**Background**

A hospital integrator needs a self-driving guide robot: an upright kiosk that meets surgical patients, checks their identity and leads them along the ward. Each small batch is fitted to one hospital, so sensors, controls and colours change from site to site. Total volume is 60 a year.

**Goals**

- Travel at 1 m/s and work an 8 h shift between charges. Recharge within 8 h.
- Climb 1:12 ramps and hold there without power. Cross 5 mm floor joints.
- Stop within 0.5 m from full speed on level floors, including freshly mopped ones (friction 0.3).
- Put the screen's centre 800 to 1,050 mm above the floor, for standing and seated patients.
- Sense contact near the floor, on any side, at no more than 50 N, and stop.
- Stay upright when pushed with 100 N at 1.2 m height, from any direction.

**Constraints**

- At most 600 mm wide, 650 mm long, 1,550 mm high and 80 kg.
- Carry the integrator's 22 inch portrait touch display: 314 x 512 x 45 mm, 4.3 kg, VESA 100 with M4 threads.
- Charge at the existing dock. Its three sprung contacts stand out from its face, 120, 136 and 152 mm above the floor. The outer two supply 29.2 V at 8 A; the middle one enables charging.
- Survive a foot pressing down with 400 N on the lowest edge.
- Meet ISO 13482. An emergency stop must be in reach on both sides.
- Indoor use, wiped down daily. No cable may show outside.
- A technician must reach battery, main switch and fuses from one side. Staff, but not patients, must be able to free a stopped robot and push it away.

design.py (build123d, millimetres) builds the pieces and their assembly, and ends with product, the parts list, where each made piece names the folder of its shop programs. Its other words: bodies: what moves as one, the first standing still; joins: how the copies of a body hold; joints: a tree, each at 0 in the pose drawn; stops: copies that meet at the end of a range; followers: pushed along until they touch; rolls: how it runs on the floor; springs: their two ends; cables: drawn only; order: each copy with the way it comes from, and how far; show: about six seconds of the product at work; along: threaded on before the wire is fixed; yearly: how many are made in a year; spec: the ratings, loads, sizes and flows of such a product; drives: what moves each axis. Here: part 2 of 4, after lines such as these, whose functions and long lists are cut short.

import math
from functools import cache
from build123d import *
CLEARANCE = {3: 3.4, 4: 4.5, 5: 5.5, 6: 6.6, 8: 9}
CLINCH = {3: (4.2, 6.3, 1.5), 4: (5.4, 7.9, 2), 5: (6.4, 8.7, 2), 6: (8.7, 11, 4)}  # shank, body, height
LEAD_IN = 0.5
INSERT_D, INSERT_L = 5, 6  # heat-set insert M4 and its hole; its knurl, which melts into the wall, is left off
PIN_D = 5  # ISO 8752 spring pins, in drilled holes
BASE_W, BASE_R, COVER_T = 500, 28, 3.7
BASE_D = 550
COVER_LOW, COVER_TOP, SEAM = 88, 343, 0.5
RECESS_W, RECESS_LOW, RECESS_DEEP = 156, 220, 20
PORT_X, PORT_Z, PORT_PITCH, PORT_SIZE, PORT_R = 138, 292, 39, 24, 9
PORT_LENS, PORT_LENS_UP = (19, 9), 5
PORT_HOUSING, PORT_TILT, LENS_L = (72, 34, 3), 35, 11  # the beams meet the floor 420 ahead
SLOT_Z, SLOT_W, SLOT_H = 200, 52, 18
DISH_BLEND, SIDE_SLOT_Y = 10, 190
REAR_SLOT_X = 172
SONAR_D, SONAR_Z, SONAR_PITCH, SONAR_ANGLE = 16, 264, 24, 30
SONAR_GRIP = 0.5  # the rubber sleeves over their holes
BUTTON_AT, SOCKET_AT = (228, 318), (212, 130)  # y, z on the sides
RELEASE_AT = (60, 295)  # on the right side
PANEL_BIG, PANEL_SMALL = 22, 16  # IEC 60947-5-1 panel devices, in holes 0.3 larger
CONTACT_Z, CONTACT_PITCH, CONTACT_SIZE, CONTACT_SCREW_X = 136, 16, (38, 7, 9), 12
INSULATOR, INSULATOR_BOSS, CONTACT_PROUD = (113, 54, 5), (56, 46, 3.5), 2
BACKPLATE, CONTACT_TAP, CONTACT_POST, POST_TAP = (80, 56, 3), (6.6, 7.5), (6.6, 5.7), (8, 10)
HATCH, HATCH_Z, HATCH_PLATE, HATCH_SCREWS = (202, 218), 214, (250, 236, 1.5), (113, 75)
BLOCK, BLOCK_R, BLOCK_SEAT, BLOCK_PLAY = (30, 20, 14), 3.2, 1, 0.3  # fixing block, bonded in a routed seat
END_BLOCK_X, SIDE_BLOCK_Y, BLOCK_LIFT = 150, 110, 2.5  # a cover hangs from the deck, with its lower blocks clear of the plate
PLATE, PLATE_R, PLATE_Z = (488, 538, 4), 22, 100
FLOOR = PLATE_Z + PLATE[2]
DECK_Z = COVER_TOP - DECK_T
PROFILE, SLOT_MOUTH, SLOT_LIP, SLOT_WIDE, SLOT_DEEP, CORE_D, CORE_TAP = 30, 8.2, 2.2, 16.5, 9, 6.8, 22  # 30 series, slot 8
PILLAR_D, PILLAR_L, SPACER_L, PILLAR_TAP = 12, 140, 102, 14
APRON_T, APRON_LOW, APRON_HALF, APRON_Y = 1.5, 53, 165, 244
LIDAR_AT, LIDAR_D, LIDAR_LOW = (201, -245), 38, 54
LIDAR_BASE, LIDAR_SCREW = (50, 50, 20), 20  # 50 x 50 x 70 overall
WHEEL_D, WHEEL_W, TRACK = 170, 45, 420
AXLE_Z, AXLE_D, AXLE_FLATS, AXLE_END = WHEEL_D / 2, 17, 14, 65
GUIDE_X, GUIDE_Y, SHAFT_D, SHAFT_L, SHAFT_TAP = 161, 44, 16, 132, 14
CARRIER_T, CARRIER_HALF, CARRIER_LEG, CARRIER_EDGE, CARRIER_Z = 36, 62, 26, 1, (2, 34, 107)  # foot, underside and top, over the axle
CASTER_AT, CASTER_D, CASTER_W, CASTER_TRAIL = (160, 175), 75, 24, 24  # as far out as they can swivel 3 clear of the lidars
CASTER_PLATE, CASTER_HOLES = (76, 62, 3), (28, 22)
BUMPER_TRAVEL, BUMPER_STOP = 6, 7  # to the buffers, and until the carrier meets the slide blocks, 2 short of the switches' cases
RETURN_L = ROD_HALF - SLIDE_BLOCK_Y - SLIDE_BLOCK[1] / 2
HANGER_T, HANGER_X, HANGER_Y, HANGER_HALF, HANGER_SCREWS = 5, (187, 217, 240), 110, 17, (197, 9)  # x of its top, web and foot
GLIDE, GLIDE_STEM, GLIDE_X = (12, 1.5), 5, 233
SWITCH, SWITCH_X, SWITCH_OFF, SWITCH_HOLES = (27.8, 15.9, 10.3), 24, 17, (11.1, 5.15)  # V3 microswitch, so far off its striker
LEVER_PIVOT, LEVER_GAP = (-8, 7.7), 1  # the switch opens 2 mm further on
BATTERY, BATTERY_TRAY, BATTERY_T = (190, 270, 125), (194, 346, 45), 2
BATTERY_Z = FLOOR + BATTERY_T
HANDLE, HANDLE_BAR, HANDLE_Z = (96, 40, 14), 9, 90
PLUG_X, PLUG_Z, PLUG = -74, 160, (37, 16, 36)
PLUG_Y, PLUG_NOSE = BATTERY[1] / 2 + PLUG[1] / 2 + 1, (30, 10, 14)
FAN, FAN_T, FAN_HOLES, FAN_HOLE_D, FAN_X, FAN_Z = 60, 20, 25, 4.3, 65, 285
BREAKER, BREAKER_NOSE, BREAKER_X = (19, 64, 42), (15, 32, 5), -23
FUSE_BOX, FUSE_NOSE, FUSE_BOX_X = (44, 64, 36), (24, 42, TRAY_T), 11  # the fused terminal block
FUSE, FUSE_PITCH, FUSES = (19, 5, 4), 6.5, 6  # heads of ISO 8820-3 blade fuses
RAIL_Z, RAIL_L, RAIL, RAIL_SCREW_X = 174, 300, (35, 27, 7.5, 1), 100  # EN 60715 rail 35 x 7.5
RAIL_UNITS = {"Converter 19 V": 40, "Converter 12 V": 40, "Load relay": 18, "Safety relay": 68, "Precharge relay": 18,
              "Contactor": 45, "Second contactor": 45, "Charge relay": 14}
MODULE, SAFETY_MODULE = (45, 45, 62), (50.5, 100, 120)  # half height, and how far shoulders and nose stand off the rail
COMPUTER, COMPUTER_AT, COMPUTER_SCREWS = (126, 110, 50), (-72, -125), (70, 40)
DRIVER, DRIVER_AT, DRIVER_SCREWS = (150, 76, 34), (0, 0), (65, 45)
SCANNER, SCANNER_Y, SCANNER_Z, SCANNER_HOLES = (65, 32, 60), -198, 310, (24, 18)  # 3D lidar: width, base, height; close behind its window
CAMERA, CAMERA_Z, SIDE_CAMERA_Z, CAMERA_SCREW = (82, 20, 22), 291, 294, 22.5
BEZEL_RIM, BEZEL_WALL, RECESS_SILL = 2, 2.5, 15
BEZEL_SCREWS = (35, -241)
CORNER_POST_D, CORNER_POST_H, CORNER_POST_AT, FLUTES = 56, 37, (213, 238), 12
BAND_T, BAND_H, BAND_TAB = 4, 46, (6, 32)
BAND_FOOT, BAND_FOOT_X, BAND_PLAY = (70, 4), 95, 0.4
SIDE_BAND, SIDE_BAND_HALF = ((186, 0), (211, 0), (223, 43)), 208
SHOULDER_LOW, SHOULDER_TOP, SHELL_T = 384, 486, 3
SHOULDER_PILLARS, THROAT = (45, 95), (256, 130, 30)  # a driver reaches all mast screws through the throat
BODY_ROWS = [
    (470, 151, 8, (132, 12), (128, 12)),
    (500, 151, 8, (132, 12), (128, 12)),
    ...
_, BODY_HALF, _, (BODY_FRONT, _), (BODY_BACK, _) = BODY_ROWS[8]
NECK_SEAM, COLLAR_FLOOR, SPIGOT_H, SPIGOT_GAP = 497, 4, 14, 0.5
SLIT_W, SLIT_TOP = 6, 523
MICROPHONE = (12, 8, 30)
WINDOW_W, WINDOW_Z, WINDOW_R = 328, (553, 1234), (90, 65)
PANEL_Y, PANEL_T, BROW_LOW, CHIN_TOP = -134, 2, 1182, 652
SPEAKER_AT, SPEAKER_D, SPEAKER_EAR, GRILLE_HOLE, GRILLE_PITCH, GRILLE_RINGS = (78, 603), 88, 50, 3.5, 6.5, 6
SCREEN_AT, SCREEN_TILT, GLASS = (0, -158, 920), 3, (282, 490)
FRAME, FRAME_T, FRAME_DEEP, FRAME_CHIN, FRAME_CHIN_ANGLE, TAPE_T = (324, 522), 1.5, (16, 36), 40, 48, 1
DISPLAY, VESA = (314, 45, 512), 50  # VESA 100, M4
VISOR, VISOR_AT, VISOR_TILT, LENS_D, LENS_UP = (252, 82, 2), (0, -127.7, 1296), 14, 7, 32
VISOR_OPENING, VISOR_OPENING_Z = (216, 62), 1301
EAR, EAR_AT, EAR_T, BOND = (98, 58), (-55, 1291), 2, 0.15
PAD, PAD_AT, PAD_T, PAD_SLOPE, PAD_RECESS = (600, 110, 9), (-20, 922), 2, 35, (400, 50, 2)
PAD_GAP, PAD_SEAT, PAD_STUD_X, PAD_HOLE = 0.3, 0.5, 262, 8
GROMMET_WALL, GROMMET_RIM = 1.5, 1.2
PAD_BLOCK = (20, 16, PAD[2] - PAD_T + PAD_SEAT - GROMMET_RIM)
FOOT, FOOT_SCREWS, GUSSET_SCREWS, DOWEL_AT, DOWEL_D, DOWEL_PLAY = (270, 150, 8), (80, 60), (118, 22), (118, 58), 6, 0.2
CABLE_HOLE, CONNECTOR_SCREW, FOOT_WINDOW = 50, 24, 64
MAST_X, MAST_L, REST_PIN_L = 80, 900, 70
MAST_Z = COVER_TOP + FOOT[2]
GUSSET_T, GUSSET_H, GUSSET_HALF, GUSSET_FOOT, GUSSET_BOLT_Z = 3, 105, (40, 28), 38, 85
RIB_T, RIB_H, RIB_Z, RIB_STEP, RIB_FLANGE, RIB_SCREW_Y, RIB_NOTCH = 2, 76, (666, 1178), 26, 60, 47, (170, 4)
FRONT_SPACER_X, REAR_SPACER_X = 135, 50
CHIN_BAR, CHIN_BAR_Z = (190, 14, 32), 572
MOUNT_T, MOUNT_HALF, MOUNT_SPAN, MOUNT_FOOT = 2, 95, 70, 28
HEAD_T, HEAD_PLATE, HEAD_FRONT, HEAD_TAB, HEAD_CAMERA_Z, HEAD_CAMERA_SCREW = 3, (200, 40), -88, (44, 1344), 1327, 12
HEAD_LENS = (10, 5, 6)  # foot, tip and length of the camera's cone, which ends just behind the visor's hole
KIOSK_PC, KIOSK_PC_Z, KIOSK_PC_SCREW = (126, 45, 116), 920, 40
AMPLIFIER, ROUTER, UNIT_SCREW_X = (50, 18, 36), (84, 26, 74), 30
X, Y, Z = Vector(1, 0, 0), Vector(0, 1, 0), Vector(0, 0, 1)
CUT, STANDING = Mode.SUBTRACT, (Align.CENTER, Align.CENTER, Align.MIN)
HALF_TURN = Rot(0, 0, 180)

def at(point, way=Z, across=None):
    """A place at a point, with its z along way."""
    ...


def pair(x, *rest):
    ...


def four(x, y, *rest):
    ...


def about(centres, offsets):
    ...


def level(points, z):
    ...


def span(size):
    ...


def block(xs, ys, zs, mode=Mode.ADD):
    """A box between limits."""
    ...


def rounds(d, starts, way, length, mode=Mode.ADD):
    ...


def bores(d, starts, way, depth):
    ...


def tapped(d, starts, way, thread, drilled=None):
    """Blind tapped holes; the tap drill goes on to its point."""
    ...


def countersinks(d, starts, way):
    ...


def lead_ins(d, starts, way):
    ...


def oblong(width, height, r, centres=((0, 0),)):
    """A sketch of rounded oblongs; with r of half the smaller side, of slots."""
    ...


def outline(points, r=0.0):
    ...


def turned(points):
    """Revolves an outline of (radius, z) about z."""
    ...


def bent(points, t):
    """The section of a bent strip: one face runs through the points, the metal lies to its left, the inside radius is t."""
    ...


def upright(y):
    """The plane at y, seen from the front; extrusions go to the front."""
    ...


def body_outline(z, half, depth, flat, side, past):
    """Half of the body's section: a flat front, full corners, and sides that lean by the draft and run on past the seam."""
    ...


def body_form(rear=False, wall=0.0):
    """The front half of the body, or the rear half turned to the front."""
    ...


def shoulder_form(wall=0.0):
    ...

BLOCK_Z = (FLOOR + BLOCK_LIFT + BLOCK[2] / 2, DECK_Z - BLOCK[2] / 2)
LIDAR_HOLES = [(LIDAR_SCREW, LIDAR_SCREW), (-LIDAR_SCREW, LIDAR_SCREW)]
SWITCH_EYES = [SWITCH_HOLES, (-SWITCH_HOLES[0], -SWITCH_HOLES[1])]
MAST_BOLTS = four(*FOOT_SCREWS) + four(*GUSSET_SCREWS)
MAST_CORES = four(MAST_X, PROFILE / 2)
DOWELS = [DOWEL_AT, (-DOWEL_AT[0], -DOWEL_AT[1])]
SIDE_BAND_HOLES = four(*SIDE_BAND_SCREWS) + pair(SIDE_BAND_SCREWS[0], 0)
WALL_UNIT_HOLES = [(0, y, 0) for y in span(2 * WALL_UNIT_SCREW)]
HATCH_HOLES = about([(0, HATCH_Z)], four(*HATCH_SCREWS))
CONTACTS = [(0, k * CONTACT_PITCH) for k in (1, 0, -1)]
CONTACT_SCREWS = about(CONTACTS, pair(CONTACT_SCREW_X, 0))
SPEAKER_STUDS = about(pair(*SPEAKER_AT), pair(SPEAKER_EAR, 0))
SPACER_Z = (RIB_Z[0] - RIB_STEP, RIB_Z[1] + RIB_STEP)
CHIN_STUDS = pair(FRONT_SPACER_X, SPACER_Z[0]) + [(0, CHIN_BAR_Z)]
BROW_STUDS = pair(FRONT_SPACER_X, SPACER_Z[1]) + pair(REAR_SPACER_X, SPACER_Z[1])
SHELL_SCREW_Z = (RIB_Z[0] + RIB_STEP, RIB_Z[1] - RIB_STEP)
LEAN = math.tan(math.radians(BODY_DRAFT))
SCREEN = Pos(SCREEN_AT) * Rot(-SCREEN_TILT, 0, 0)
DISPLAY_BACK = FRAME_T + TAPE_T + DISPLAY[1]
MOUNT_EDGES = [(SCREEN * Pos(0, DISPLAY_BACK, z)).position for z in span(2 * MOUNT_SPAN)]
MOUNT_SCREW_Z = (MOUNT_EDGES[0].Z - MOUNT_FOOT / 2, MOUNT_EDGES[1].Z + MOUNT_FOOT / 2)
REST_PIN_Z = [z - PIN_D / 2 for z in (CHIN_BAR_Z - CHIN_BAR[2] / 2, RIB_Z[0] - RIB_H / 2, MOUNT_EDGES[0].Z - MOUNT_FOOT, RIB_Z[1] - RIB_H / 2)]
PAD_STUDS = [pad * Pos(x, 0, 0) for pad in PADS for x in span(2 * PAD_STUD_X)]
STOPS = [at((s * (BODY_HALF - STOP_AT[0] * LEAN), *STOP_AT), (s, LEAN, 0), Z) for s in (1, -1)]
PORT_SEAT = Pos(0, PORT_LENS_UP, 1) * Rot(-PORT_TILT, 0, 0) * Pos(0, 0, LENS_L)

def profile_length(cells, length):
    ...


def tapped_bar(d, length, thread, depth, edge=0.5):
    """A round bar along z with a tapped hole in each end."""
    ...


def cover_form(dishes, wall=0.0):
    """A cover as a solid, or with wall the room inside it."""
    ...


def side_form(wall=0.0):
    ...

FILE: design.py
def sonar_places():
    """On the corners of an end cover, between the two transducers, with z outward."""
    a = math.radians(SONAR_ANGLE)
    return [at((s * (BASE_W / 2 - BASE_R + BASE_R * math.sin(a)), BASE_R - BASE_R * math.cos(a), SONAR_Z), (s * math.sin(a), -math.cos(a), 0), Z) for s in (1, -1)]


def slot_openings(xs):
    return oblong(SLOT_W + 0.4, SLOT_H + 0.4, SLOT_H, [(x, SLOT_Z) for x in xs])


def port_openings(xs):
    return oblong(PORT_SIZE, PORT_SIZE, PORT_R, about([(x, PORT_Z) for x in xs], pair(PORT_PITCH / 2, 0)))


def block_seats(x):
    return oblong(BLOCK[0] + BLOCK_PLAY, BLOCK[2] + BLOCK_PLAY, BLOCK_R + BLOCK_PLAY / 2, [point for z in BLOCK_Z for point in pair(x, z)])


def front_openings():
    return [slot_openings(span(2 * PORT_X)), port_openings(span(2 * PORT_X)),
            oblong(RECESS_W, 160, 4, [(0, RECESS_LOW + 80)]), oblong(INSULATOR_BOSS[0] + 0.4, INSULATOR_BOSS[1] + 0.4, 4.2, [(0, CONTACT_Z)])]


def rear_openings():
    return [slot_openings(span(2 * REAR_SLOT_X)), port_openings(span(2 * REAR_SLOT_X)), oblong(*HATCH, 8, [(0, HATCH_Z)])]


def side_openings(hand):
    """hand is 1 on the right cover, where the piece's x runs to the rear, and -1 on the left."""
    with BuildSketch() as buttons:
        for (y, z), d in ((BUTTON_AT, PANEL_SMALL), (RELEASE_AT if hand > 0 else SOCKET_AT, PANEL_BIG)):
            with Locations((hand * y, z)):
                Circle((d + 0.3) / 2)
    return [slot_openings(span(2 * SIDE_SLOT_Y)), port_openings([-hand * SIDE_SLOT_Y]), buttons.sketch]


def end_cover(dishes, openings, screws=()):
    with BuildPart() as cover:
        add(cover_form(dishes))
        add(cover_form(dishes, COVER_T), mode=CUT)
        block(span(BASE_W + 2), (-1, BASE_R - 1), (COVER_LOW, COVER_TOP), Mode.INTERSECT)
        for sketch in openings:
            extrude(upright(BASE_R) * sketch, BASE_R, mode=CUT)
        extrude(upright(COVER_T) * block_seats(END_BLOCK_X), BLOCK_SEAT, mode=CUT)
        for place in sonar_places():
            bores(SONAR_D, [(place * Pos(up, 0, 1)).position for up in span(SONAR_PITCH)], -Plane(place).z_dir, 10)
        if screws:
            bores(CLEARANCE[4], [(x, 0, z) for x, z in screws], Y, COVER_T)
    return cover.part


def make_front_cover():
    return end_cover(span(2 * PORT_X), front_openings())


def make_rear_cover():
    """With the hatch through which the battery comes out"""
    return end_cover(span(2 * REAR_SLOT_X), rear_openings(), HATCH_HOLES)


def side_cover(hand):
    with BuildPart() as cover:
        add(side_form())
        add(side_form(COVER_T), mode=CUT)
        block(span(BASE_D - 2 * (BASE_R - 1 + SEAM)), (-1, BASE_R - 1), (COVER_LOW, COVER_TOP), Mode.INTERSECT)
        for sketch in side_openings(hand):
            extrude(upright(BASE_R) * sketch, BASE_R, mode=CUT)
        extrude(upright(COVER_T) * block_seats(SIDE_BLOCK_Y), BLOCK_SEAT, mode=CUT)
    return cover.part


def make_left_cover():
    return side_cover(-1)


def make_right_cover():
    """The left cover's mirror image, but for the brake release"""
    return side_cover(1)


def make_cover_block():
    """Bonded inside a cover, for an insert or a peg"""
    wide, deep, high = BLOCK
    with BuildPart() as piece:
        extrude(Plane.XZ * oblong(wide, high, BLOCK_R, [(0, high / 2)]), deep / 2, both=True)
        bores(INSERT_D, [(0, 0, 0)], Z, high)
    return piece.part


def make_service_cover():
    """Closes the hatch over battery and fuses; the fans blow out through its slots, and the main switch lies in its window"""
    wide, high, t = HATCH_PLATE
    with BuildPart() as cover:
        extrude(oblong(wide, high, 8), t)
        extrude(oblong(FAN, 4, 2, about(pair(FAN_X, FAN_Z - HATCH_Z), [(0, 8 * k) for k in range(-3, 4)])), t, mode=CUT)
        extrude(oblong(BREAKER_NOSE[0] + 4, BREAKER_NOSE[1] + 4, 3, [(-BREAKER_X, FAN_Z - HATCH_Z)]), t, mode=CUT)
        bores(CLEARANCE[4], four(*HATCH_SCREWS, 0), Z, t)
    return cover.part


def make_port_housing():
    """Two oval ports whose floors ramp down, and a slanted seat that aims the sensor at the ground; z points into the robot."""
    nose, centres, (wide, high, thick) = PORT_SIZE - 0.6, pair(PORT_PITCH / 2, 0), PORT_HOUSING
    lens, (low, top) = (PORT_LENS[0] + 0.4, PORT_LENS[1] + 0.4, 4.6), ((PORT_SEAT * Pos(0, y, 0)).position for y in span(18))
    with BuildPart() as housing:
        extrude(Plane.YZ * outline([(-high / 2, 0), (top.Y, 0), (top.Y, top.Z), (low.Y, low.Z), (-high / 2, thick)]), wide / 2, both=True)
        extrude(oblong(nose, nose, PORT_R - 0.3, centres), -COVER_T)
        for x, _ in centres:
            loft([Pos(x, 0, -COVER_T) * oblong(nose - 2, nose - 2, PORT_R - 1.3), PORT_SEAT * Pos(x, 0, -LENS_L) * oblong(*lens)], ruled=True, mode=CUT)
        extrude(PORT_SEAT * oblong(*lens, centres), -LENS_L - 2, mode=CUT)
        bores(2.3, [PORT_SEAT.position], -Plane(PORT_SEAT).z_dir, 8.5)
    return housing.part


def camera_places():
    """The three cameras' faces in the bezel, with z outward and x along them."""
    x = RECESS_W / 2 - SEAM - BEZEL_RIM - RECESS_DEEP / 2
    return [at((0, RECESS_DEEP, CAMERA_Z), -Y, X), *(at((s * x, RECESS_DEEP / 2, SIDE_CAMERA_Z), (-s, -1, 0), Z) for s in (1, -1))]


def make_camera_bezel():
    """The black recess, with a pocket for each depth camera."""
    wide, low, top = RECESS_W - 2 * SEAM, RECESS_LOW + SEAM, COVER_TOP
    back, (length, high, deep) = RECESS_DEEP + BEZEL_WALL, CAMERA

    def frame(y, side, sill, lintel, r):
        return upright(y) * oblong(wide - 2 * side, top - lintel - low - sill, r, [(0, (top - lintel + low + sill) / 2)])
    with BuildPart() as bezel:
        loft([frame(0, 0, 0, 0, 3.5), frame(4, 0, 0, 0, 3.5), frame(back, back - 4, RECESS_SILL - 2, 0, 3.5)], ruled=True)
        block(span(2 * BEZEL_SCREWS[0] + 16), (back - 1, BASE_D / 2 + BEZEL_SCREWS[1] + 8), (DECK_Z - 10, DECK_Z))
        for place in camera_places():
            extrude(place * oblong(length + 2 * BEZEL_WALL, high + 2 * BEZEL_WALL, high), -deep - BEZEL_WALL)
        loft([frame(0, BEZEL_RIM, BEZEL_RIM, BEZEL_RIM, 2), frame(RECESS_DEEP, BEZEL_RIM + RECESS_DEEP, BEZEL_RIM + RECESS_SILL, BEZEL_RIM + 2, 2)], ruled=True, mode=CUT)
        for place in camera_places():
            extrude(place * Pos(0, 0, -deep) * oblong(length + 0.6, high + 0.6, high), deep + 1, mode=CUT)
            inward = -Plane(place).z_dir
            bores(CLEARANCE[3], [(place * Pos(x, 0, -deep)).position for x in span(2 * CAMERA_SCREW)], inward, BEZEL_WALL)
            bores(14, [(place * Pos(0, 0, -deep)).position], inward, BEZEL_WALL)
        bores(INSERT_D, pair(BEZEL_SCREWS[0], BASE_D / 2 + BEZEL_SCREWS[1], DECK_Z), -Z, 10)
    return bezel.part


def make_contact_plate():
    """Insulates the charging strips; z = 0 bears on the cover."""
    with BuildPart() as plate:
        extrude(oblong(*INSULATOR[:2], 3), INSULATOR[2])
        extrude(oblong(*INSULATOR_BOSS[:2], 4), -INSULATOR_BOSS[2])
        extrude(Pos(0, 0, INSULATOR[2]) * oblong(CONTACT_SIZE[0] + 0.2, CONTACT_SIZE[1] + 0.2, 2.6, CONTACTS), CONTACT_PROUD - CONTACT_SIZE[2], mode=CUT)
        bores(CLEARANCE[3], level(CONTACT_SCREWS, 0), -Z, INSULATOR_BOSS[2])
        bores(CONTACT_SIZE[1], level(CONTACTS, 0), -Z, INSULATOR_BOSS[2])
    return plate.part


def make_contact_strip():
    """Its post stands out behind the plastic, so that the lead's lug is clamped on brass alone."""
    d, high = CONTACT_POST
    with BuildPart() as strip:
        extrude(oblong(*CONTACT_SIZE[:2], 2.5), CONTACT_SIZE[2])
        rounds(d, [(0, 0, 0)], -Z, high)
        tapped(3, pair(CONTACT_SCREW_X, 0, 0), Z, *CONTACT_TAP)
        tapped(3, [(0, 0, -high)], Z, *POST_TAP)
    return strip.part


def make_contact_backplate():
    with BuildPart() as plate:
        extrude(oblong(*BACKPLATE[:2], 4), BACKPLATE[2])
        bores(CLEARANCE[3], level(CONTACT_SCREWS, 0), Z, BACKPLATE[2])
        bores(CONTACT_SIZE[1], level(CONTACTS, 0), Z, BACKPLATE[2])
    return plate.part


# ---------------------------------------------------------------- band, shoulder and neck
def make_corner_post():
    """Fluted; its slot holds one end of a band window."""
    r = CORNER_POST_D / 2
    with BuildPart() as post:
        with BuildSketch():
            Circle(r)
            with PolarLocations(r + 6.5, FLUTES, start_angle=180 / FLUTES):
                Circle(8, mode=CUT)
        extrude(amount=CORNER_POST_H)
        with BuildSketch():
            Circle(r - BAND_TAB[0] - 3)
            Circle(6, mode=CUT)
            Rectangle(2 * r, 3, mode=CUT)
        extrude(amount=CORNER_POST_H - 3, mode=CUT)
        block((-r, BAND_TAB[0] + 0.3 - r), span(BAND_T + BAND_PLAY), (0, BAND_TAB[1] + 0.3), CUT)
        bores(INSERT_D, [(0, 0, 0)], Z, 10)
    return post.part


def make_band_window():
    """Black, but clear to the 3D lidar's infrared; its two feet stand in slots of the deck."""
    half, (inner, outer) = CORNER_POST_AT[0] - CORNER_POST_D / 2, (BAND_FOOT_X + x for x in span(BAND_FOOT[0]))
    side = [(inner, 0), (inner, -BAND_FOOT[1]), (outer, -BAND_FOOT[1]), (outer, 0),
            (half + BAND_TAB[0], 0), (half + BAND_TAB[0], BAND_TAB[1]), (half - 0.3, BAND_TAB[1]), (half - 0.3, BAND_H)]
    with BuildPart() as window:
        extrude(outline(side + [(-x, y) for x, y in reversed(side)]), BAND_T / 2, both=True)
    return window.part


def make_side_band():
    with BuildPart() as band:
        extrude(Plane.XZ * bent(SIDE_BAND, APRON_T), SIDE_BAND_HALF, both=True)
        bores(CLEARANCE[4], [(x, y, 0) for x, y in SIDE_BAND_HOLES if x > 0], Z, APRON_T)
    return band.part


def throat():
    return oblong(*THROAT)


def make_shoulder():
    with BuildPart() as shoulder:
        add(shoulder_form())
        add(shoulder_form(SHELL_T), mode=CUT)
        split(bisect_by=Plane.XY.offset(SHOULDER_LOW))
        extrude(Pos(0, 0, SHOULDER_TOP + 1) * throat(), -10, mode=CUT)
        bores(CLEARANCE[5], four(*SHOULDER_PILLARS, SHOULDER_TOP + 1), -Z, 10)
    return shoulder.part


def neck_section(inset):
    """The neck's outline, so far inside the shells."""
    _, half, side, front, back = BODY_ROWS[1]
    with BuildSketch() as section:
        with BuildLine():
            for way, (depth, flat) in ((1, front), (-1, back)):
                for poles in body_outline(0, half - inset, depth - inset, flat, side, 0):
                    (Line if len(poles) == 2 else Bezier)(*[p * way for p in poles])
        make_face()
    return section.sketch


MICROPHONE_Y = SHELL_T + SPIGOT_GAP - BODY_ROWS[1][3][0]


def make_collar():
    """Clamps the shoulder, and centres both body shells on its spigot."""
    high, inset, (wide, deep, tall) = NECK_SEAM - 1.5 - SHOULDER_TOP, SHELL_T + SPIGOT_GAP, MICROPHONE
    with BuildPart() as collar:
        extrude(neck_section(0), high, dir=Z)
        extrude(neck_section(inset), high + SPIGOT_H, dir=Z)
        chamfer(collar.edges().group_by(Axis.Z)[-1], 2 * LEAD_IN)
        extrude(Pos(0, 0, COLLAR_FLOOR) * neck_section(inset + 3), high + SPIGOT_H, dir=Z, mode=CUT)
        block(span(wide + 6), (MICROPHONE_Y + 1, MICROPHONE_Y + deep + 3), (0, high + SPIGOT_H))
        block(span(wide + 0.3), (MICROPHONE_Y - 1, MICROPHONE_Y + deep), (high, high + tall), CUT)
        extrude(throat(), COLLAR_FLOOR, mode=CUT)
        bores(CLEARANCE[5], four(*SHOULDER_PILLARS, 0), Z, COLLAR_FLOOR)
    return collar.part


# ---------------------------------------------------------------- mast
def make_mast_foot():
    """Its window passes over the connector, which stays on the deck"""
    t = FOOT[2]
    with BuildPart() as foot:
        extrude(oblong(*FOOT[:2], 12), t)
        extrude(oblong(FOOT_WINDOW, FOOT_WINDOW, 6), t, mode=CUT)
        for d, points in [(CLEARANCE[6], MAST_BOLTS), (CLEARANCE[8], MAST_CORES), (DOWEL_D + DOWEL_PLAY, DOWELS)]:
            bores(d, level(points, 0), Z, t)
        countersinks(8, level(MAST_CORES, 0), Z)
        lead_ins(DOWEL_D + DOWEL_PLAY, level(DOWELS, 0), Z)
    return foot.part


def make_mast_pillar():
    """Drilled through its slots for the rest pins"""
    with BuildPart() as pillar:
        add(profile_length(2, MAST_L))
        bores(PIN_D, [(0, -PROFILE, z - MAST_Z) for z in REST_PIN_Z], Y, 2 * PROFILE)
    return pillar.part


def make_gusset():
    """Braces a pillar fore and aft"""
    t, (low, high) = GUSSET_T, GUSSET_HALF
    with BuildPart() as gusset:
        extrude(Plane.XZ * bent([(0, GUSSET_H), (0, 0), (GUSSET_FOOT, 0)], t), low, both=True)
        side = [(low, 0), (low, 25), (high, GUSSET_H)]
        extrude(Plane.YZ * outline(side + [(-y, z) for y, z in reversed(side)]), GUSSET_FOOT, mode=Mode.INTERSECT)
        bores(CLEARANCE[6], [(0, y, GUSSET_BOLT_Z) for y in span(PROFILE)], X, t)
        bores(CLEARANCE[6], [(GUSSET_SCREWS[0] - MAST_X - PROFILE / 2, y, 0) for y in span(2 * GUSSET_SCREWS[1])], Z, t)
    return gusset.part


def shell_inside(depth):
    """Half the width inside a body shell, so far from the seam."""
    return BODY_HALF - SHELL_T - depth * LEAN


def make_rib():
    """Spans the body; its flanges lie inside a shell, notched to pass the pads' grommets. y = 0 bears on the mast"""
    t, side = RIB_T, [(shell_inside(PROFILE), 0), (shell_inside(RIB_FLANGE), RIB_FLANGE - PROFILE)]
    with BuildPart() as rib:
        extrude(bent([(-x, y) for x, y in reversed(side)] + side, t), RIB_H / 2, both=True)
        bores(CLEARANCE[6], pair(MAST_X, 0, 0), Y, t)
        bores(CLEARANCE[5], pair(FRONT_SPACER_X, 0, -RIB_STEP) + pair(REAR_SPACER_X, 0, -RIB_STEP), Y, t)
        bores(CLEARANCE[3], pair(UNIT_SCREW_X, 0, 0), Y, t)
        for s in (1, -1):
            block((s * RIB_NOTCH[0], s * BODY_HALF), (0, RIB_FLANGE), (-RIB_H / 2, RIB_NOTCH[1]), CUT)
            bores(CLINCH[4][0], [(s * shell_inside(RIB_SCREW_Y), RIB_SCREW_Y - PROFILE, RIB_STEP)], (-s, -LEAN, 0), t + 1)
    return rib.part


def make_chin_bar():
    """An angle across the pillars, which backs the chin panel's lower edge. y = 0 bears on the mast"""
    long, deep, high = CHIN_BAR
    with BuildPart() as bar:
        extrude(Plane.YZ * bent([(0, -high / 2), (0, high / 2), (-deep, high / 2)], RIB_T), long / 2, both=True)
        bores(CLEARANCE[6], pair(MAST_X, 0, 0), -Y, RIB_T)
        bores(CLEARANCE[5], [(0, 0, 0)], -Y, RIB_T)
    return bar.part


def make_spacer():
    """From a rib or the chin bar to the black panels or the rear shell"""
    return tapped_bar(PILLAR_D, SPACER_L, 5, PILLAR_TAP)


def make_display_mount():
    """Leans the display back; VESA 100"""
    t, (low, high), y = MOUNT_T, MOUNT_EDGES, -PROFILE - MOUNT_T
    line = [(y, low.Z - MOUNT_FOOT), (y, low.Z), (low.Y, low.Z), (high.Y, high.Z), (y, high.Z), (y, high.Z + MOUNT_FOOT)]
    with BuildPart() as mount:
        extrude(Plane.YZ * bent(line[::-1], t), MOUNT_HALF, both=True)
        bores(CLEARANCE[6], [p for z in MOUNT_SCREW_Z for p in pair(MAST_X, y, z)], Y, t)
        inward = Plane(SCREEN).y_dir
        bores(CLEARANCE[4], [(SCREEN * Pos(x, DISPLAY_BACK, z)).position for x, z in four(VESA, VESA)], inward, t)
        bores(60, [(SCREEN * Pos(0, DISPLAY_BACK, 0)).position], inward, t)
    return mount.part


def make_head_plate():
    """Ties the pillars' tops and holds the camera behind the visor"""
    t, top = HEAD_T, MAST_Z + MAST_L
    with BuildPart() as plate:
        extrude(Plane.YZ * bent([(HEAD_FRONT, HEAD_TAB[1] - top), (HEAD_FRONT, 0), (0, 0)], t), HEAD_TAB[0] / 2, both=True)
        extrude(oblong(HEAD_PLATE[0], 2 * HEAD_PLATE[1], 8), t)
        bores(CLEARANCE[8], level(MAST_CORES, 0), Z, t)
        bores(CABLE_HOLE, [(0, 0, 0)], Z, t)
        bores(CLEARANCE[3], pair(HEAD_CAMERA_SCREW, HEAD_FRONT, HEAD_CAMERA_Z - top), Y, t)
        bores(10, [(0, HEAD_FRONT, HEAD_CAMERA_Z - top)], Y, t)
    return plate.part


# ---------------------------------------------------------------- body
def window(inset=0.0):
    """The outline of the black front."""
    with BuildSketch() as sketch:
        with Locations((0, sum(WINDOW_Z) / 2)):
            Rectangle(WINDOW_W - 2 * inset, WINDOW_Z[1] - WINDOW_Z[0] - 2 * inset)
        fillet(sketch.vertices().group_by(Axis.Y)[0], WINDOW_R[0] - inset)
        fillet(sketch.vertices().group_by(Axis.Y)[-1], WINDOW_R[1] - inset)
    return sketch.sketch


def shell_openings():
    return [window(), oblong(*VISOR_OPENING, VISOR_OPENING[1], [(0, VISOR_OPENING_Z)]), oblong(SLIT_W, 40, SLIT_W, [(0, SLIT_TOP - 20)])]


def shell_screw_places():
    """On the front shell's sides, under the pads, with z outward."""
    return [at((s * (BODY_HALF - RIB_SCREW_Y * LEAN), -RIB_SCREW_Y, z), (s, -LEAN, 0), Z) for s in (1, -1) for z in SHELL_SCREW_Z]


def half_shell(rear):
    with BuildPart() as shell:
        add(body_form(rear))
        add(body_form(rear, SHELL_T), mode=CUT)
        block(span(BASE_W), (-BASE_D, -SEAM / 2), (NECK_SEAM, 2 * BODY_ROWS[-1][0]), Mode.INTERSECT)
    return shell.part

def make_front_shell():
    with BuildPart() as shell:
        add(half_shell(False))
        for sketch in shell_openings():
            extrude(upright(-100) * sketch, 50, mode=CUT)
        for d, places in ((CLEARANCE[4], shell_screw_places()), (PAD_HOLE, PAD_STUDS)):
            for place in places:
                bores(d, [(place * Pos(0, 0, 1)).position], -Plane(place).z_dir, 10)
    return shell.part


def rear_vents():
    return oblong(120, 4, 2, [(0, z + 10 * k) for z in (700, 1090) for k in range(5)])


def make_rear_shell():
    """Drawn facing the front"""
    with BuildPart() as shell:
        add(half_shell(True))
        bores(CLEARANCE[5], [p for z in SPACER_Z for p in pair(REAR_SPACER_X, -BODY_BACK - 1, z)], Y, 10)
        extrude(upright(-100) * rear_vents(), 50, mode=CUT)
        for place in STOPS:
            bores(PANEL_BIG + 0.3, [(HALF_TURN * place * Pos(0, 0, 1)).position], -Plane(HALF_TURN * place).z_dir, 10)
    return shell.part


def pad_form(wall=0.0, below=4.0):
    """A side pad as a solid, or with wall the room inside it."""
    slope = math.radians(PAD_SLOPE)
    grow, shift = 2 * (below / math.tan(slope) - wall / math.sin(slope)), 2 * wall * math.tan(slope / 2)
    with BuildPart() as form:
        extrude(Pos(0, 0, -below) * oblong(PAD[0] + grow, PAD[1] + grow, PAD[1]), below + PAD[2] - wall, taper=90 - PAD_SLOPE)
        fillet(form.edges().group_by(Axis.Z)[-1], 12 - wall)
        extrude(Pos(0, 0, PAD[2] - PAD_RECESS[2] - wall) * oblong(PAD_RECESS[0] + shift, PAD_RECESS[1] + shift, PAD_RECESS[1]), 5, taper=PAD_SLOPE - 90, mode=CUT)
    return form.part


def pad_seats():
    return oblong(PAD_BLOCK[0] + BLOCK_PLAY, PAD_BLOCK[1] + BLOCK_PLAY, BLOCK_R + BLOCK_PLAY / 2, pair(PAD_STUD_X, 0))


def make_side_pad():
    """Clips on by two ball studs, and hides the front shell's screws."""
    with BuildPart() as pad:
        add(pad_form())
        add(pad_form(PAD_T), mode=CUT)
        split(bisect_by=Plane.XY.offset(PAD_GAP))
        extrude(Pos(0, 0, PAD[2] - PAD_T) * pad_seats(), PAD_SEAT, mode=CUT)
    return pad.part


def make_pad_block():
    with BuildPart() as piece:
        extrude(oblong(*PAD_BLOCK[:2], BLOCK_R), PAD_BLOCK[2])
        Hole(INSERT_D / 2)
    return piece.part


@cache
def make_right_ear():
    """A dark patch that follows the head's corner"""
    with BuildPart() as ear:
        extrude(Plane.YZ.offset(100) * oblong(*EAR, EAR[1], [EAR_AT]), 100)
        add(body_form(False, -EAR_T - BOND), mode=Mode.INTERSECT)
        add(body_form(False, -BOND), mode=CUT)
    return ear.part


def make_left_ear():
    with BuildPart() as ear:
        add(make_right_ear())
        mirror(about=Plane.YZ, mode=Mode.REPLACE)
    return ear.part


def make_visor():
    with BuildPart() as visor:
        extrude(oblong(*VISOR[:2], VISOR[1]), VISOR[2])
        bores(LENS_D, [(0, LENS_UP, 0)], Z, VISOR[2])
    return visor.part


def make_brow_panel():
    """The black front above the screen."""
    with BuildPart() as panel:
        extrude(window(SEAM), PANEL_T)
        block(span(BASE_W), (0, BROW_LOW), (0, PANEL_T), CUT)
        bores(5, level(BROW_STUDS, 0), Z, PANEL_T)
    return panel.part


def make_chin_panel():
    """The black front below the screen, pierced in rings for the speakers."""
    with BuildPart() as panel:
        with BuildSketch():
            add(window(SEAM))
            with Locations((0, CHIN_TOP)):
                Rectangle(BASE_W, 1000, align=(Align.CENTER, Align.MIN), mode=CUT)
            for ring in range(1, GRILLE_RINGS + 1):
                with Locations(*pair(*SPEAKER_AT)), PolarLocations(ring * GRILLE_PITCH, 6 * ring):
                    Circle(GRILLE_HOLE / 2, mode=CUT)
        extrude(amount=PANEL_T)
        bores(5, level(CHIN_STUDS, 0), Z, PANEL_T)
        bores(3, level(SPEAKER_STUDS, 0), Z, PANEL_T)
    return panel.part


def make_screen_frame():
    """The display's bezel: a wedge that stands out below and slopes back under its edge. Its face lies in y = 0."""
    t, (x, z), a = FRAME_T, (FRAME[0] / 2, FRAME[1] / 2), math.radians(FRAME_CHIN_ANGLE)
    tip = (FRAME_CHIN * math.sin(a), -z - FRAME_CHIN * math.cos(a))
    with BuildPart() as frame:
        extrude(Plane.YZ * bent([(FRAME_DEEP[0], z), (0, z), (0, -z), tip], t), x - 2 * t - 0.5, both=True)
        extrude(bent([(-x, 10), (-x, 0), (x, 0), (x, 10)], t), z - 2 * t - 0.5, both=True)
        cheek = outline([(2 * t, z - 2 * t - 0.5), (2 * t, 2 * t + 0.5 - z), (2 * t + 2, 2 * t + 0.5 - z), (2 * t + 2, -z - 4), tip, (FRAME_DEEP[1], tip[1]), (FRAME_DEEP[0], z - 2 * t - 0.5)])
        for side in (-x, x - t):
            extrude(Plane.YZ.offset(side) * cheek, t, dir=X)
        extrude(upright(t) * oblong(*GLASS, 5), t, mode=CUT)
    return frame.part


def make_frame_tape():
    """Double-sided foam between bezel and display"""
    with BuildPart() as tape:
        extrude(oblong(DISPLAY[0] - 4, DISPLAY[2] - 2, 3), TAPE_T)
        extrude(oblong(GLASS[0] + 4, GLASS[1] + 4, 7), TAPE_T, mode=CUT)
    return tape.part


# ---------------------------------------------------------------- standard parts
CAP_HEADS = {3: (5.5, 3, 2.5), 4: (7, 4, 3), 5: (8.5, 5, 4), 6: (10, 6, 5)}  # head, height, key
BUTTON_HEADS = {3: (5.7, 1.65, 2), 4: (7.6, 2.2, 2.5), 5: (9.5, 2.75, 3), 6: (10.5, 3.3, 4), 8: (14, 4.4, 5)}
PAN_HEADS = {2.9: (5.5, 2.4, 1.6), 4.8: (9.1, 4, 2.6)}


@cache
def make_screw(standard):
    kind, size = standard.split()
    d, length = (float(n) for n in size.lstrip("M").split("x"))
    with BuildPart() as screw:
        if kind == "ISO4762":
            head, top, key = CAP_HEADS[d]
            turned([(0, -length), (d / 2, -length), (d / 2, 0), (head / 2, 0), (head / 2, top), (0, top)])
        elif kind == "ISO10642":
            top, key = 0, BUTTON_HEADS[d][2]
            turned([(0, -length), (d / 2, -length), (d / 2, -0.62 * d), (1.12 * d, 0), (0, 0)])
        elif kind == "TAPPING":
            head, top, key = PAN_HEADS[d]
            turned([(0, -length), (0.1 * d, -length), (d / 2, 0.8 * d - length), (d / 2, 0), (head / 2, 0), (head / 2, 0.6 * top), (head / 3, top), (0, top)])
        else:
            head, top, key = BUTTON_HEADS[d]
            turned([(0, -length), (d / 2, -length), (d / 2, 0), (head / 2, 0), (head / 2, 0.15 * top), (0.4 * head, 0.6 * top), (0.22 * head, top), (0, top)])
        with BuildSketch(Plane.XY.offset(top)):
            RegularPolygon(key / 2, 6, major_radius=False)
        extrude(amount=-0.3 * d, mode=CUT)
    return screw.part


def make_clinch_nut(d):
    shank, body, high = CLINCH[d]
    with BuildPart() as nut:
        turned([(d / 2, -0.9), (shank / 2, -0.9), (shank / 2, 0), (body / 2, 0), (body / 2, high), (d / 2, high)])
    return nut.part


def make_insert():
    with BuildPart() as insert:
        turned([(2, 0), (2, -INSERT_L), (INSERT_D / 2, -INSERT_L), (INSERT_D / 2, 0)])
    return insert.part


def make_pin(d, length):
    with BuildPart() as pin:
        Cylinder(d / 2, length, align=STANDING)
        chamfer(pin.edges().filter_by(GeomType.CIRCLE)[-1], 0.3)
    return pin.part


def make_spring_pin(length):
    r = PIN_D / 2
    with BuildPart() as pin:
        turned([(r - 1, 0), (r - 0.4, 0), (r, 1), (r, length - 1), (r - 0.4, length), (r - 1, length)])
    return pin.part


def make_ball_stud():
    r, neck = PAD_HOLE / 2 - GROMMET_WALL, GROMMET_RIM + SHELL_T + 1
    with BuildPart() as stud:
        turned([(0, -5), (2, -5), (2, 0), (r, 0), (r, neck), (r + 0.6, neck + 0.8), (r + 0.6, neck + 2), (r - 1, neck + 4.5), (0, neck + 4.5)])
    return stud.part


def make_glide():
    """Its slit stem snaps through the hanger."""
    (d, high), r, t = GLIDE, GLIDE_STEM / 2 - 0.05, HANGER_T
    with BuildPart() as glide:
        turned([(0, high), (d / 2 - LEAD_IN, high), (d / 2, high - LEAD_IN), (d / 2, 0), (r, 0), (r, -t), (r + 0.4, -t), (r - 0.4, -t - 2), (0, -t - 2)])
        for size in ((1.2, d), (d, 1.2)):
            block(*map(span, size), (-t - 2, 0), CUT)
    return glide.part


def make_nut(d, flats, high):
    with BuildPart() as nut:
        with BuildSketch():
            RegularPolygon(flats / 2, 6, major_radius=False)
            Circle(d / 2, mode=CUT)
        extrude(amount=high)
    return nut.part


def make_slot_nut():
    """z = 0 is the profile's face, and the slot runs along x. Its sprung ball keeps it where it is put."""
    side = [(3.9, -0.4), (3.9, -SLOT_LIP), (7.9, -SLOT_LIP), (7.9, -4.8), (5.2, -7.4)]
    with BuildPart() as nut:
        extrude(Plane.YZ * outline(side + [(-y, z) for y, z in reversed(side)]), 10, both=True)
        with Locations((6.5, 0, 2 - SLOT_DEEP)):
            Sphere(2)
        bores(6, [(0, 0, 0)], -Z, SLOT_DEEP)
    return nut.part


def make_grommet(hole, sheet):
    r, bore, top = hole / 2, hole / 2 - GROMMET_WALL, sheet + GROMMET_RIM
    with BuildPart() as grommet:
        turned([(bore, -1), (r + 0.6, -1), (r + 0.6, 0), (r, 0), (r, sheet), (r + 2, sheet), (r + 2, top), (bore, top)])
    return grommet.part


PLUG_L, PLUG_SECTION = 8, (9, 7)


def terminals(xs, zs, y):
    return [((x, y, z), Y * math.copysign(1, y)) for z in zs for x in xs]


def module_terminals(xs, ys=(28, 39)):
    """On both shoulders, facing away from the rail; each row from the left, the lowest row first."""
    return [((x, y, MODULE[1]), Z) for y in sorted(s * y for y in ys for s in (1, -1)) for x in xs]


# Where each unit's keyed plugs or terminals sit, and which way they face
SOCKETS = {
    "Battery": terminals([60], [100], BATTERY[1] / 2),
    "Battery plug": [((x, 0, PLUG[2]), Z) for x in span(12)],
    **dict.fromkeys(("Converter 19 V", "Converter 12 V"), module_terminals(span(12), [34])),
    "Breaker": [((BREAKER[0] / 2, 20, 5 - BREAKER[2]), X), ((0, 18, -BREAKER[2]), -Z)],
    "Terminal block": [((x, y, -FUSE_BOX[2]), -Z) for y in (18, 6, -6, -18) for x in (15, 0, -15)],
    **dict.fromkeys(("Load relay", "Precharge relay", "Charge relay"), module_terminals([0])),
    "Contactor": module_terminals(span(24)),
    "Safety relay": [((x, s * y, SAFETY_MODULE[1]), Z) for s in (-1, 1) for x, y in zip(range(-28, 29, 8), 4 * (43, 31))],
    "Navigation computer": terminals((-40, 0, 40), (14, 34), -COMPUTER[1] / 2) + terminals((-45, -15, 15, 45), [24], COMPUTER[1] / 2),
    "Motor driver": [((s * DRIVER[0] / 2, -30, 26), X * s) for s in (1, -1)] + [(point, Z) for point in four(55, 20, DRIVER[2]) + [(30, 20, DRIVER[2]), (-30, -20, DRIVER[2]), (-30, 20, DRIVER[2])]],
    "Router": [((x, 16, -ROUTER[2] / 2), -Z) for x in (-24, 0, 24)],
    "3D lidar": terminals(span(24), [9], SCANNER[0] / 2),
    "2D lidar": terminals(span(16), [14], LIDAR_BASE[1] / 2),
    "Depth camera": [((0, 0, -CAMERA[2]), -Z)],
    "Floor sensor": [((x, 0, 10), Z) for x in span(40)],
    "Range sensor": [((x, 0, 12), Z) for x in span(30)],
    "Sonar pair": [((x, 0, -20), -Z) for x in span(SONAR_PITCH)],
    "Stop button": [((x, 0, -36), -Z) for x in span(10)],
    "Push button": [((0, 0, -24), -Z)],
    "Charge socket": [((0, 0, -20), -Z)],
    "Brake release": [((0, 0, -36), -Z)],
    "Bumper switch": [((-4 * s, 4 * s, -SWITCH[2]), -Z) for s in (1, -1)],
    "Fan": [((x, FAN / 2, FAN_T / 2), Y) for x in span(30)],
    "Mast connector": [((x, y, z), Z * math.copysign(1, z)) for z in (-16, 36) for x, y in ((-11, -5), (11, -5), (0, 11))] + [((0, -14, 36), Z), ((0, -14, -16), -Z), ((0, 0, 36), Z)],
    "Display": terminals((-30, 30), [-130], DISPLAY[1]) + terminals([15], [130], DISPLAY[1]),
    "Kiosk computer": [((x, 26, z), Z * math.copysign(1, z)) for z in span(KIOSK_PC[2]) for x in (-45, -15, 15, 45)],
    "Amplifier": [((x, 10, -AMPLIFIER[2] / 2), -Z) for x in span(30)] + [((0, 10, AMPLIFIER[2] / 2), Z)],
    "Speaker": [((0, 0, 34), Z)],
    "Microphone": [((0, MICROPHONE[1] / 2, MICROPHONE[2]), Z)],
    "Head camera": [((0, 0, 0), -Z)],
}


def plugs(unit):
    with Locations(*[at(point, way, Y if abs(way.X) else X) for point, way in SOCKETS[unit]]):
        Box(*(PLUG_SECTION if unit != "Head camera" else (6, 6)), PLUG_L, align=STANDING)


# In-wheel servo motor; z runs outward along the axle from the middle of the tyre
HUB_R, HUB_HALF, HUB_SHOULDER = 70, WHEEL_W / 2, TRACK / 2 - GUIDE_X - CARRIER_T / 2
HUB_BEARINGS, BEARING = (-22, 9), (17, 22.8, 35, 10)  # 6003: bore, inner ring, outside, width


def ring(inner, outer, low, high):
    turned([(inner, low), (outer, low), (outer, high), (inner, high)])


def make_hub_axle():
    r, (inboard, outboard), wide = AXLE_D / 2, HUB_BEARINGS, BEARING[3]
    with BuildPart() as axle:
        turned([(4, -AXLE_END), (r, -AXLE_END), (r, -HUB_SHOULDER), (11, -HUB_SHOULDER), (11, inboard), (r, inboard), (r, inboard + wide), (11, inboard + wide),
                (11, outboard), (r, outboard), (r, outboard + wide), (0, outboard + wide), (0, 6), (4, 6)])
        for s in (1, -1):
            block(span(AXLE_D), (s * AXLE_FLATS / 2, s * r), (-AXLE_END, -HUB_SHOULDER), CUT)
    return axle.part


def make_hub_stator():
    with BuildPart() as stator:
        ring(11, 44, -2, 2)
        ring(43, 47, -12, 12)
        with PolarLocations(52, 27):
            Box(11, 8, 28)
        with PolarLocations(58.5, 27):
            Box(2.4, 11, 24)
    return stator.part


def make_hub_brake():
    with BuildPart() as brake:
        ring(24, 41, -14, -2)
    return brake.part


def make_hub_encoder():
    with BuildPart() as encoder:
        ring(24, 36, 2, 7)
    return encoder.part


def make_hub_rotor():
    """Shell, thirty magnets and the encoder's ring."""
    seat, z = BEARING[2] / 2, HUB_BEARINGS[1]
    with BuildPart() as rotor:
        turned([(0, HUB_HALF), (0, z + 11), (seat - 2, z + 11), (seat - 2, z + 10), (seat, z + 10), (seat, z), (30, z), (30, z + 3), (22, z + 3), (22, 18), (64, 18),
                (64, -19), (HUB_R, -19), (HUB_R, HUB_HALF)])
        with PolarLocations(62.4, 30):
            Box(3.6, 11, 26)
    return rotor.part


def make_hub_cover():
    """Side cover, with the brake's disc."""
    seat, z = BEARING[2] / 2, HUB_BEARINGS[0]
    with BuildPart() as cover:
        turned([(12, -HUB_HALF - 2), (30, -HUB_HALF - 2), (32, -HUB_HALF), (HUB_R, -HUB_HALF), (HUB_R, -19), (22, -19), (22, -16.5), (41, -16.5), (41, -14.3), (22, -14.3),
                (22, z + 10), (seat, z + 10), (seat, z), (seat - 2, z), (seat - 2, z - 0.5), (12, z - 0.5)])
    return cover.part


def make_tyre():
    with BuildPart() as tyre:
        ring(HUB_R, WHEEL_D / 2, -HUB_HALF, HUB_HALF)
        fillet(tyre.edges().filter_by(GeomType.CIRCLE).group_by(SortBy.RADIUS)[-1], 9)
    return tyre.part


# Swivel caster; the origin is in the top of its plate
CASTER_AXLE = (0, CASTER_TRAIL, CASTER_D / 2 - PLATE_Z)


def make_caster_plate():
    with BuildPart() as plate:
        extrude(oblong(*CASTER_PLATE[:2], 6), -CASTER_PLATE[2])
        bores(CLEARANCE[6], four(*CASTER_HOLES, 0), -Z, CASTER_PLATE[2])
        turned([(0, 0), (0, -21), (9, -21), (9, -17), (6, -17), (6, -11), (24, -11), (24, 0)])
    return plate.part


def make_caster_fork():
    _, y, z = CASTER_AXLE
    half = CASTER_W / 2 + 0.5
    with BuildPart() as fork:
        ring(6.05, 25, -16.9, -11.05)
        for x in (half, -half - 3):
            extrude(Plane.YZ.offset(x) * outline([(-19, -14), (y - 10, z - 9), (y + 11, z - 9), (y + 11, z + 8), (19, -14)], 2), 3, dir=X)
        rounds(8, [(-half - 3, y, z)], X, 2 * half + 6)
        for s in (1, -1):
            rounds(13, [(s * (half + 3), y, z)], X * s, 3)
    return fork.part


def make_caster_wheel():
    r, half = CASTER_D / 2, CASTER_W / 2
    side = [(4.05, half), (11, half), (13, half - 5), (25, half - 5), (27, half), (r, half)]
    with BuildPart() as wheel:
        turned([(x, -z) for x, z in side] + side[::-1])
        fillet(wheel.edges().filter_by(GeomType.CIRCLE).group_by(SortBy.RADIUS)[-1], 6)
    return wheel.part


def make_bumper_switch():
    with BuildPart() as switch:
        extrude(oblong(*SWITCH[:2], 2.5), -SWITCH[2])
        bores(3.2, level(SWITCH_EYES, 0), -Z, SWITCH[2])
        bores(2.1, [(*LEVER_PIVOT, -9.1)], Z, 4.2)
        plugs("Bumper switch")
    return switch.part


def make_switch_lever():
    (x, y), tip = LEVER_PIVOT, SWITCH_OFF - LEVER_GAP
    with BuildPart() as lever:
        extrude(Pos(0, 0, -9) * outline([(x, y), (15, tip - 0.55), (15, tip), (x, y + 0.55)]), 4, dir=Z)
        rounds(2, [(x, y, -9)], Z, 4)
    return lever.part


def make_buffer():
    with BuildPart() as buffer:
        turned([(0, -10), (2, -10), (2, 0), (7.5, 0), (7.5, RETURN_L - BUMPER_TRAVEL), (0, RETURN_L - BUMPER_TRAVEL)])
    return buffer.part


def make_battery():
    wide, deep, high = PLUG
    with BuildPart() as battery:
        Box(*BATTERY, align=STANDING)
        fillet(battery.edges(), 4)
        seat = PLUG_Z - BATTERY_Z
        block((PLUG_X - wide / 2, PLUG_X + wide / 2), (BATTERY[1] / 2, PLUG_Y + deep / 2), (seat - high, seat))
        extrude(Pos(PLUG_X, PLUG_Y, seat) * oblong(*PLUG_NOSE[:2], 2), -PLUG_NOSE[2], mode=CUT)
        with BuildSketch(Plane.XY.offset(HANDLE_Z)):
            add(oblong(HANDLE[0], 2 * HANDLE[1], 14, [(0, BATTERY[1] / 2)]))
            add(oblong(HANDLE[0] - 2 * HANDLE_BAR, 2 * (HANDLE[1] - HANDLE_BAR), 5, [(0, BATTERY[1] / 2)]), mode=CUT)
        extrude(amount=HANDLE[2] / 2, both=True)
        plugs("Battery")
    return battery.part


def make_battery_plug():
    with BuildPart() as plug:
        extrude(oblong(*PLUG[:2], 3), PLUG[2])
        extrude(oblong(PLUG_NOSE[0] + 0.04, PLUG_NOSE[1] + 0.04, 2), -PLUG_NOSE[2])
        plugs("Battery plug")
    return plug.part


def make_rail():
    wide, channel, high, t = RAIL
    side = [(channel / 2, 0), (channel / 2, high - t), (wide / 2, high - t), (wide / 2, high), (channel / 2 - t, high), (channel / 2 - t, t)]
    with BuildPart() as rail:
        extrude(Plane.YZ * outline(side + [(-y, z) for y, z in reversed(side)]), RAIL_L / 2, both=True)
        bores(CLEARANCE[4], pair(RAIL_SCREW_X, 0, 0), Z, t)
    return rail.part


def make_module(unit):
    """Switchgear that snaps on the rail; z = 0 is the rail's top."""
    lip, (half, shoulder, nose) = RAIL[0] / 2, SAFETY_MODULE if unit == "Safety relay" else MODULE
    side = [(lip + 0.05, 0), (lip + 0.05, -1.05), (lip - 0.6, -1.05), (lip + 0.05, -3.5), (half, -3.5), (half, shoulder), (22, shoulder), (22, nose)]
    with BuildPart() as module:
        extrude(Plane.YZ * outline(side + [(-y, z) for y, z in reversed(side)]), RAIL_UNITS[unit] / 2 - 0.1, both=True)
        plugs(unit)
    return module.part


def make_breaker():
    """The main switch; z = 0 bears on the tray's wall, and its rocker ends flush with the service cover."""
    wide, high, deep = BREAKER_NOSE
    with BuildPart() as breaker:
        extrude(oblong(*BREAKER[:2], 1), -BREAKER[2])
        extrude(oblong(wide, high, 1), deep)
        extrude(Plane.YZ * outline([(3 - high / 2, deep), (high / 2 - 3, deep), (high / 2 - 3, deep + 3.5), (0, deep + 0.5), (3 - high / 2, deep + 0.5)]), wide / 2 - 2, both=True)
        bores(3, WALL_UNIT_HOLES, -Z, 8)
        plugs("Breaker")
    return breaker.part


def make_terminal_block():
    """z = 0 bears on the tray's wall; its fuses stand out through it, and are drawn with the service cover off."""
    with BuildPart() as box:
        extrude(oblong(*FUSE_BOX[:2], 2), -FUSE_BOX[2])
        extrude(oblong(*FUSE_NOSE[:2], 1), FUSE_NOSE[2])
        with Locations((0, 0, FUSE_NOSE[2])), GridLocations(0, FUSE_PITCH, 1, FUSES):
            Box(*FUSE, align=STANDING)
        bores(3, WALL_UNIT_HOLES, -Z, 8)
        plugs("Terminal block")
    return box.part


def flanged_box(size, flange, screws, d, t=2):
    Box(*size, align=STANDING)
    extrude(oblong(*flange, 3), t)
    bores(CLEARANCE[d], level(screws, 0), Z, t)


def make_navigation_computer():
    with BuildPart() as computer:
        flanged_box(COMPUTER, (2 * COMPUTER_SCREWS[0] + 12, COMPUTER[1] - 10), four(*COMPUTER_SCREWS), 4)
        with Locations((0, 0, COMPUTER[2])), GridLocations(9, 0, 13, 1):
            Box(5, COMPUTER[1], 14, mode=CUT)
        plugs("Navigation computer")
    return computer.part


def make_motor_driver():
    with BuildPart() as driver:
        flanged_box(DRIVER, (DRIVER[0] - 4, 2 * DRIVER_SCREWS[1] + 10), four(*DRIVER_SCREWS), 4)
        plugs("Motor driver")
    return driver.part


def make_router():
    wide, deep, high = ROUTER
    with BuildPart() as router:
        block(span(wide), (0, deep), span(high))
        rounds(9, pair(28, deep - 7, high / 2), Z, 34)
        bores(3, pair(UNIT_SCREW_X, 0, 0), Y, 7)
        plugs("Router")
    return router.part


def make_fan():
    with BuildPart() as fan:
        extrude(oblong(FAN, FAN, 4), FAN_T)
        bores(FAN - 4, [(0, 0, 0)], Z, FAN_T)
        rounds(26, [(0, 0, 1)], Z, FAN_T - 2)
        with Locations((0, 0, FAN_T / 2)), PolarLocations(20.5, 7):
            Box(17, 14, 1, rotation=(55, 0, 0))
        bores(FAN_HOLE_D, four(FAN_HOLES, FAN_HOLES, 0), Z, FAN_T)
        plugs("Fan")
    return fan.part


def make_3d_lidar():
    wide, base, high = SCANNER
    with BuildPart() as lidar:
        extrude(oblong(wide, wide, 6), base)
        rounds(52, [(0, 0, base)], Z, high - base)
        fillet(lidar.edges().group_by(Axis.Z)[-1], 20)
        bores(3, four(*SCANNER_HOLES, 0), Z, 8)
        plugs("3D lidar")
    return lidar.part


def make_2d_lidar():
    """Hangs head down through the bottom plate."""
    with BuildPart() as lidar:
        rounds(LIDAR_D, [(0, 0, 0)], -Z, FLOOR - LIDAR_LOW)
        fillet(lidar.edges().group_by(Axis.Z)[0], 4)
        extrude(oblong(*LIDAR_BASE[:2], 4), LIDAR_BASE[2])
        bores(3, level(LIDAR_HOLES, 0), Z, 8)
        plugs("2D lidar")
    return lidar.part


def make_depth_camera():
    length, high, deep = CAMERA
    with BuildPart() as camera:
        extrude(oblong(length, high, high), -deep)
        extrude(oblong(length - 4, high - 4, high), -0.6, mode=CUT)
        bores(11, [(x, 0, 0) for x in (-28, -14, 4, 28)], -Z, 1.8)
        bores(3, pair(CAMERA_SCREW, 0, -deep), Z, 6)
        plugs("Depth camera")
    return camera.part


def make_floor_sensor():
    with BuildPart() as sensor:
        extrude(oblong(66, 16, 4), 10)
        extrude(oblong(*PORT_LENS, PORT_LENS[1], pair(PORT_PITCH / 2, 0)), -LENS_L)
        bores(CLEARANCE[3], [(0, 0, 0)], Z, 10)
        bores(7, [(0, 0, 2)], Z, 8)
        plugs("Floor sensor")
    return sensor.part


def make_range_sensor():
    with BuildPart() as sensor:
        extrude(oblong(SLOT_W + 8, SLOT_H + 7, 10), 12)
        extrude(oblong(SLOT_W, SLOT_H, SLOT_H), -COVER_T - 1)
        bores(12, pair(15, 0, -COVER_T - 1), Z, 1)
        plugs("Range sensor")
    return sensor.part


def make_sonar_pair():
    """Two transducers in rubber sleeves on one carrier; z = 0 is the cover's outside."""
    with BuildPart() as sonar:
        rounds(SONAR_D + SONAR_GRIP, pair(SONAR_PITCH / 2, 0, -1), -Z, 12)
        bores(SONAR_D - 4, pair(SONAR_PITCH / 2, 0, -1), -Z, 0.8)
        extrude(Pos(0, 0, -10) * oblong(SONAR_PITCH + SONAR_D + 2, SONAR_D + 2, 3), -10)
        plugs("Sonar pair")
    return sonar.part


def make_stop_button():
    r = PANEL_BIG / 2
    with BuildPart() as button:
        turned([(0, -36), (r, -36), (r, 0), (14, 0), (14, 4), (10, 4), (10, 6), (15, 6), (15, 17), (0, 17)])
        fillet(button.edges().group_by(Axis.Z)[-1], 4)
        plugs("Stop button")
    return button.part


def make_panel_device(unit, d):
    deep = SOCKETS[unit][0][0][2]
    with BuildPart() as device:
        turned([(0, deep), (d / 2, deep), (d / 2, 0), (d / 2 + 1.5, 0), (d / 2 + 0.5, 1.5), (d / 2 - 2, 1.5), (d / 2 - 2, 0.8), (0, 0.8)])
        plugs(unit)
    return device.part


def make_brake_release():
    """A key switch; the staff keep its key, which comes out only when it is off."""
    with BuildPart() as switch:
        add(make_panel_device("Brake release", PANEL_BIG))
        rounds(14, [(0, 0, 0)], Z, 2.5)
        extrude(Pos(0, 0, 2.5) * oblong(8, 2, 0.5), -16, mode=CUT)
    return switch.part


def make_mast_connector():
    with BuildPart() as connector:
        flanged_box((10, 10, 3), (2 * CONNECTOR_SCREW + 9, 2 * CONNECTOR_SCREW + 9), four(CONNECTOR_SCREW, CONNECTOR_SCREW), 3, 3)
        turned([(0, -16), (23, -16), (23, 12), (26, 12), (26, 26), (22, 26), (22, 36), (0, 36)])
        plugs("Mast connector")
    return connector.part


def make_display():
    wide, deep, high = DISPLAY
    with BuildPart() as display:
        block(span(wide), (0, 22), span(high))
        extrude(upright(deep) * oblong(wide - 60, high - 110, 10), deep)
        bores(4, [(x, deep, z) for x, z in four(VESA, VESA)], -Y, 10)
        plugs("Display")
    return display.part


def make_kiosk_computer():
    wide, deep, high = KIOSK_PC
    with BuildPart() as computer:
        block(span(wide), (0, deep), span(high))
        block(span(2 * MAST_X + PROFILE), (0, 2), span(high - 10))
        with Locations(*[(x, deep, 0) for x in range(-54, 55, 9)]):
            Box(5, 14, high, mode=CUT)
        bores(CLEARANCE[6], [(x, 0, z) for x, z in four(MAST_X, KIOSK_PC_SCREW)], Y, 2)
        plugs("Kiosk computer")
    return computer.part


def make_amplifier():
    wide, deep, high = AMPLIFIER
    with BuildPart() as amplifier:
        block(span(wide), (0, deep), span(high))
        block(span(2 * UNIT_SCREW_X + 10), (0, 6), span(12))
        bores(3, pair(UNIT_SCREW_X, 0, 0), Y, 6)
        plugs("Amplifier")
    return amplifier.part


def make_speaker():
    r = SPEAKER_D / 2
    with BuildPart() as speaker:
        extrude(oblong(2 * SPEAKER_EAR + 11, 14, 7), 3)
        turned([(0, 0), (r, 0), (r, 3), (r - 4, 3), (20, 20), (24, 20), (24, 34), (0, 34)])
        with Locations((0, 0, 0)):
            Cone(r - 4, 11, 13, align=STANDING, mode=CUT)
        bores(CLEARANCE[3], pair(SPEAKER_EAR, 0, 0), Z, 3)
        plugs("Speaker")
    return speaker.part


def make_microphone():
    wide, deep, high = MICROPHONE
    with BuildPart() as microphone:
        block(span(wide), (0.6, deep), (0, high))
        plugs("Microphone")
    return microphone.part


def make_head_camera():
    foot, tip, length = HEAD_LENS
    with BuildPart() as camera:
        extrude(oblong(32, 26, 3), 10)
        rounds(12, [(0, 0, 10)], Z, 14)
        with Locations(camera.faces().sort_by(Axis.Z)[-1].center()):
            Cone(foot / 2, tip / 2, length, align=STANDING)
        bores(3, pair(HEAD_CAMERA_SCREW, 0, 0), Z, 7)
        plugs("Head camera")
    return camera.part


# ---------------------------------------------------------------- where each copy stands
def on(points, z, way=Z):
    return [at((p[0], p[1], z), way) for p in points]


def within(frames, places):
    return [frame * place for frame in frames for place in places]


def at_each(points, way, across=None):
    return [at(p, way, across) for p in points]


HERE, BOTH_ENDS = Location(), [Location(), HALF_TURN]
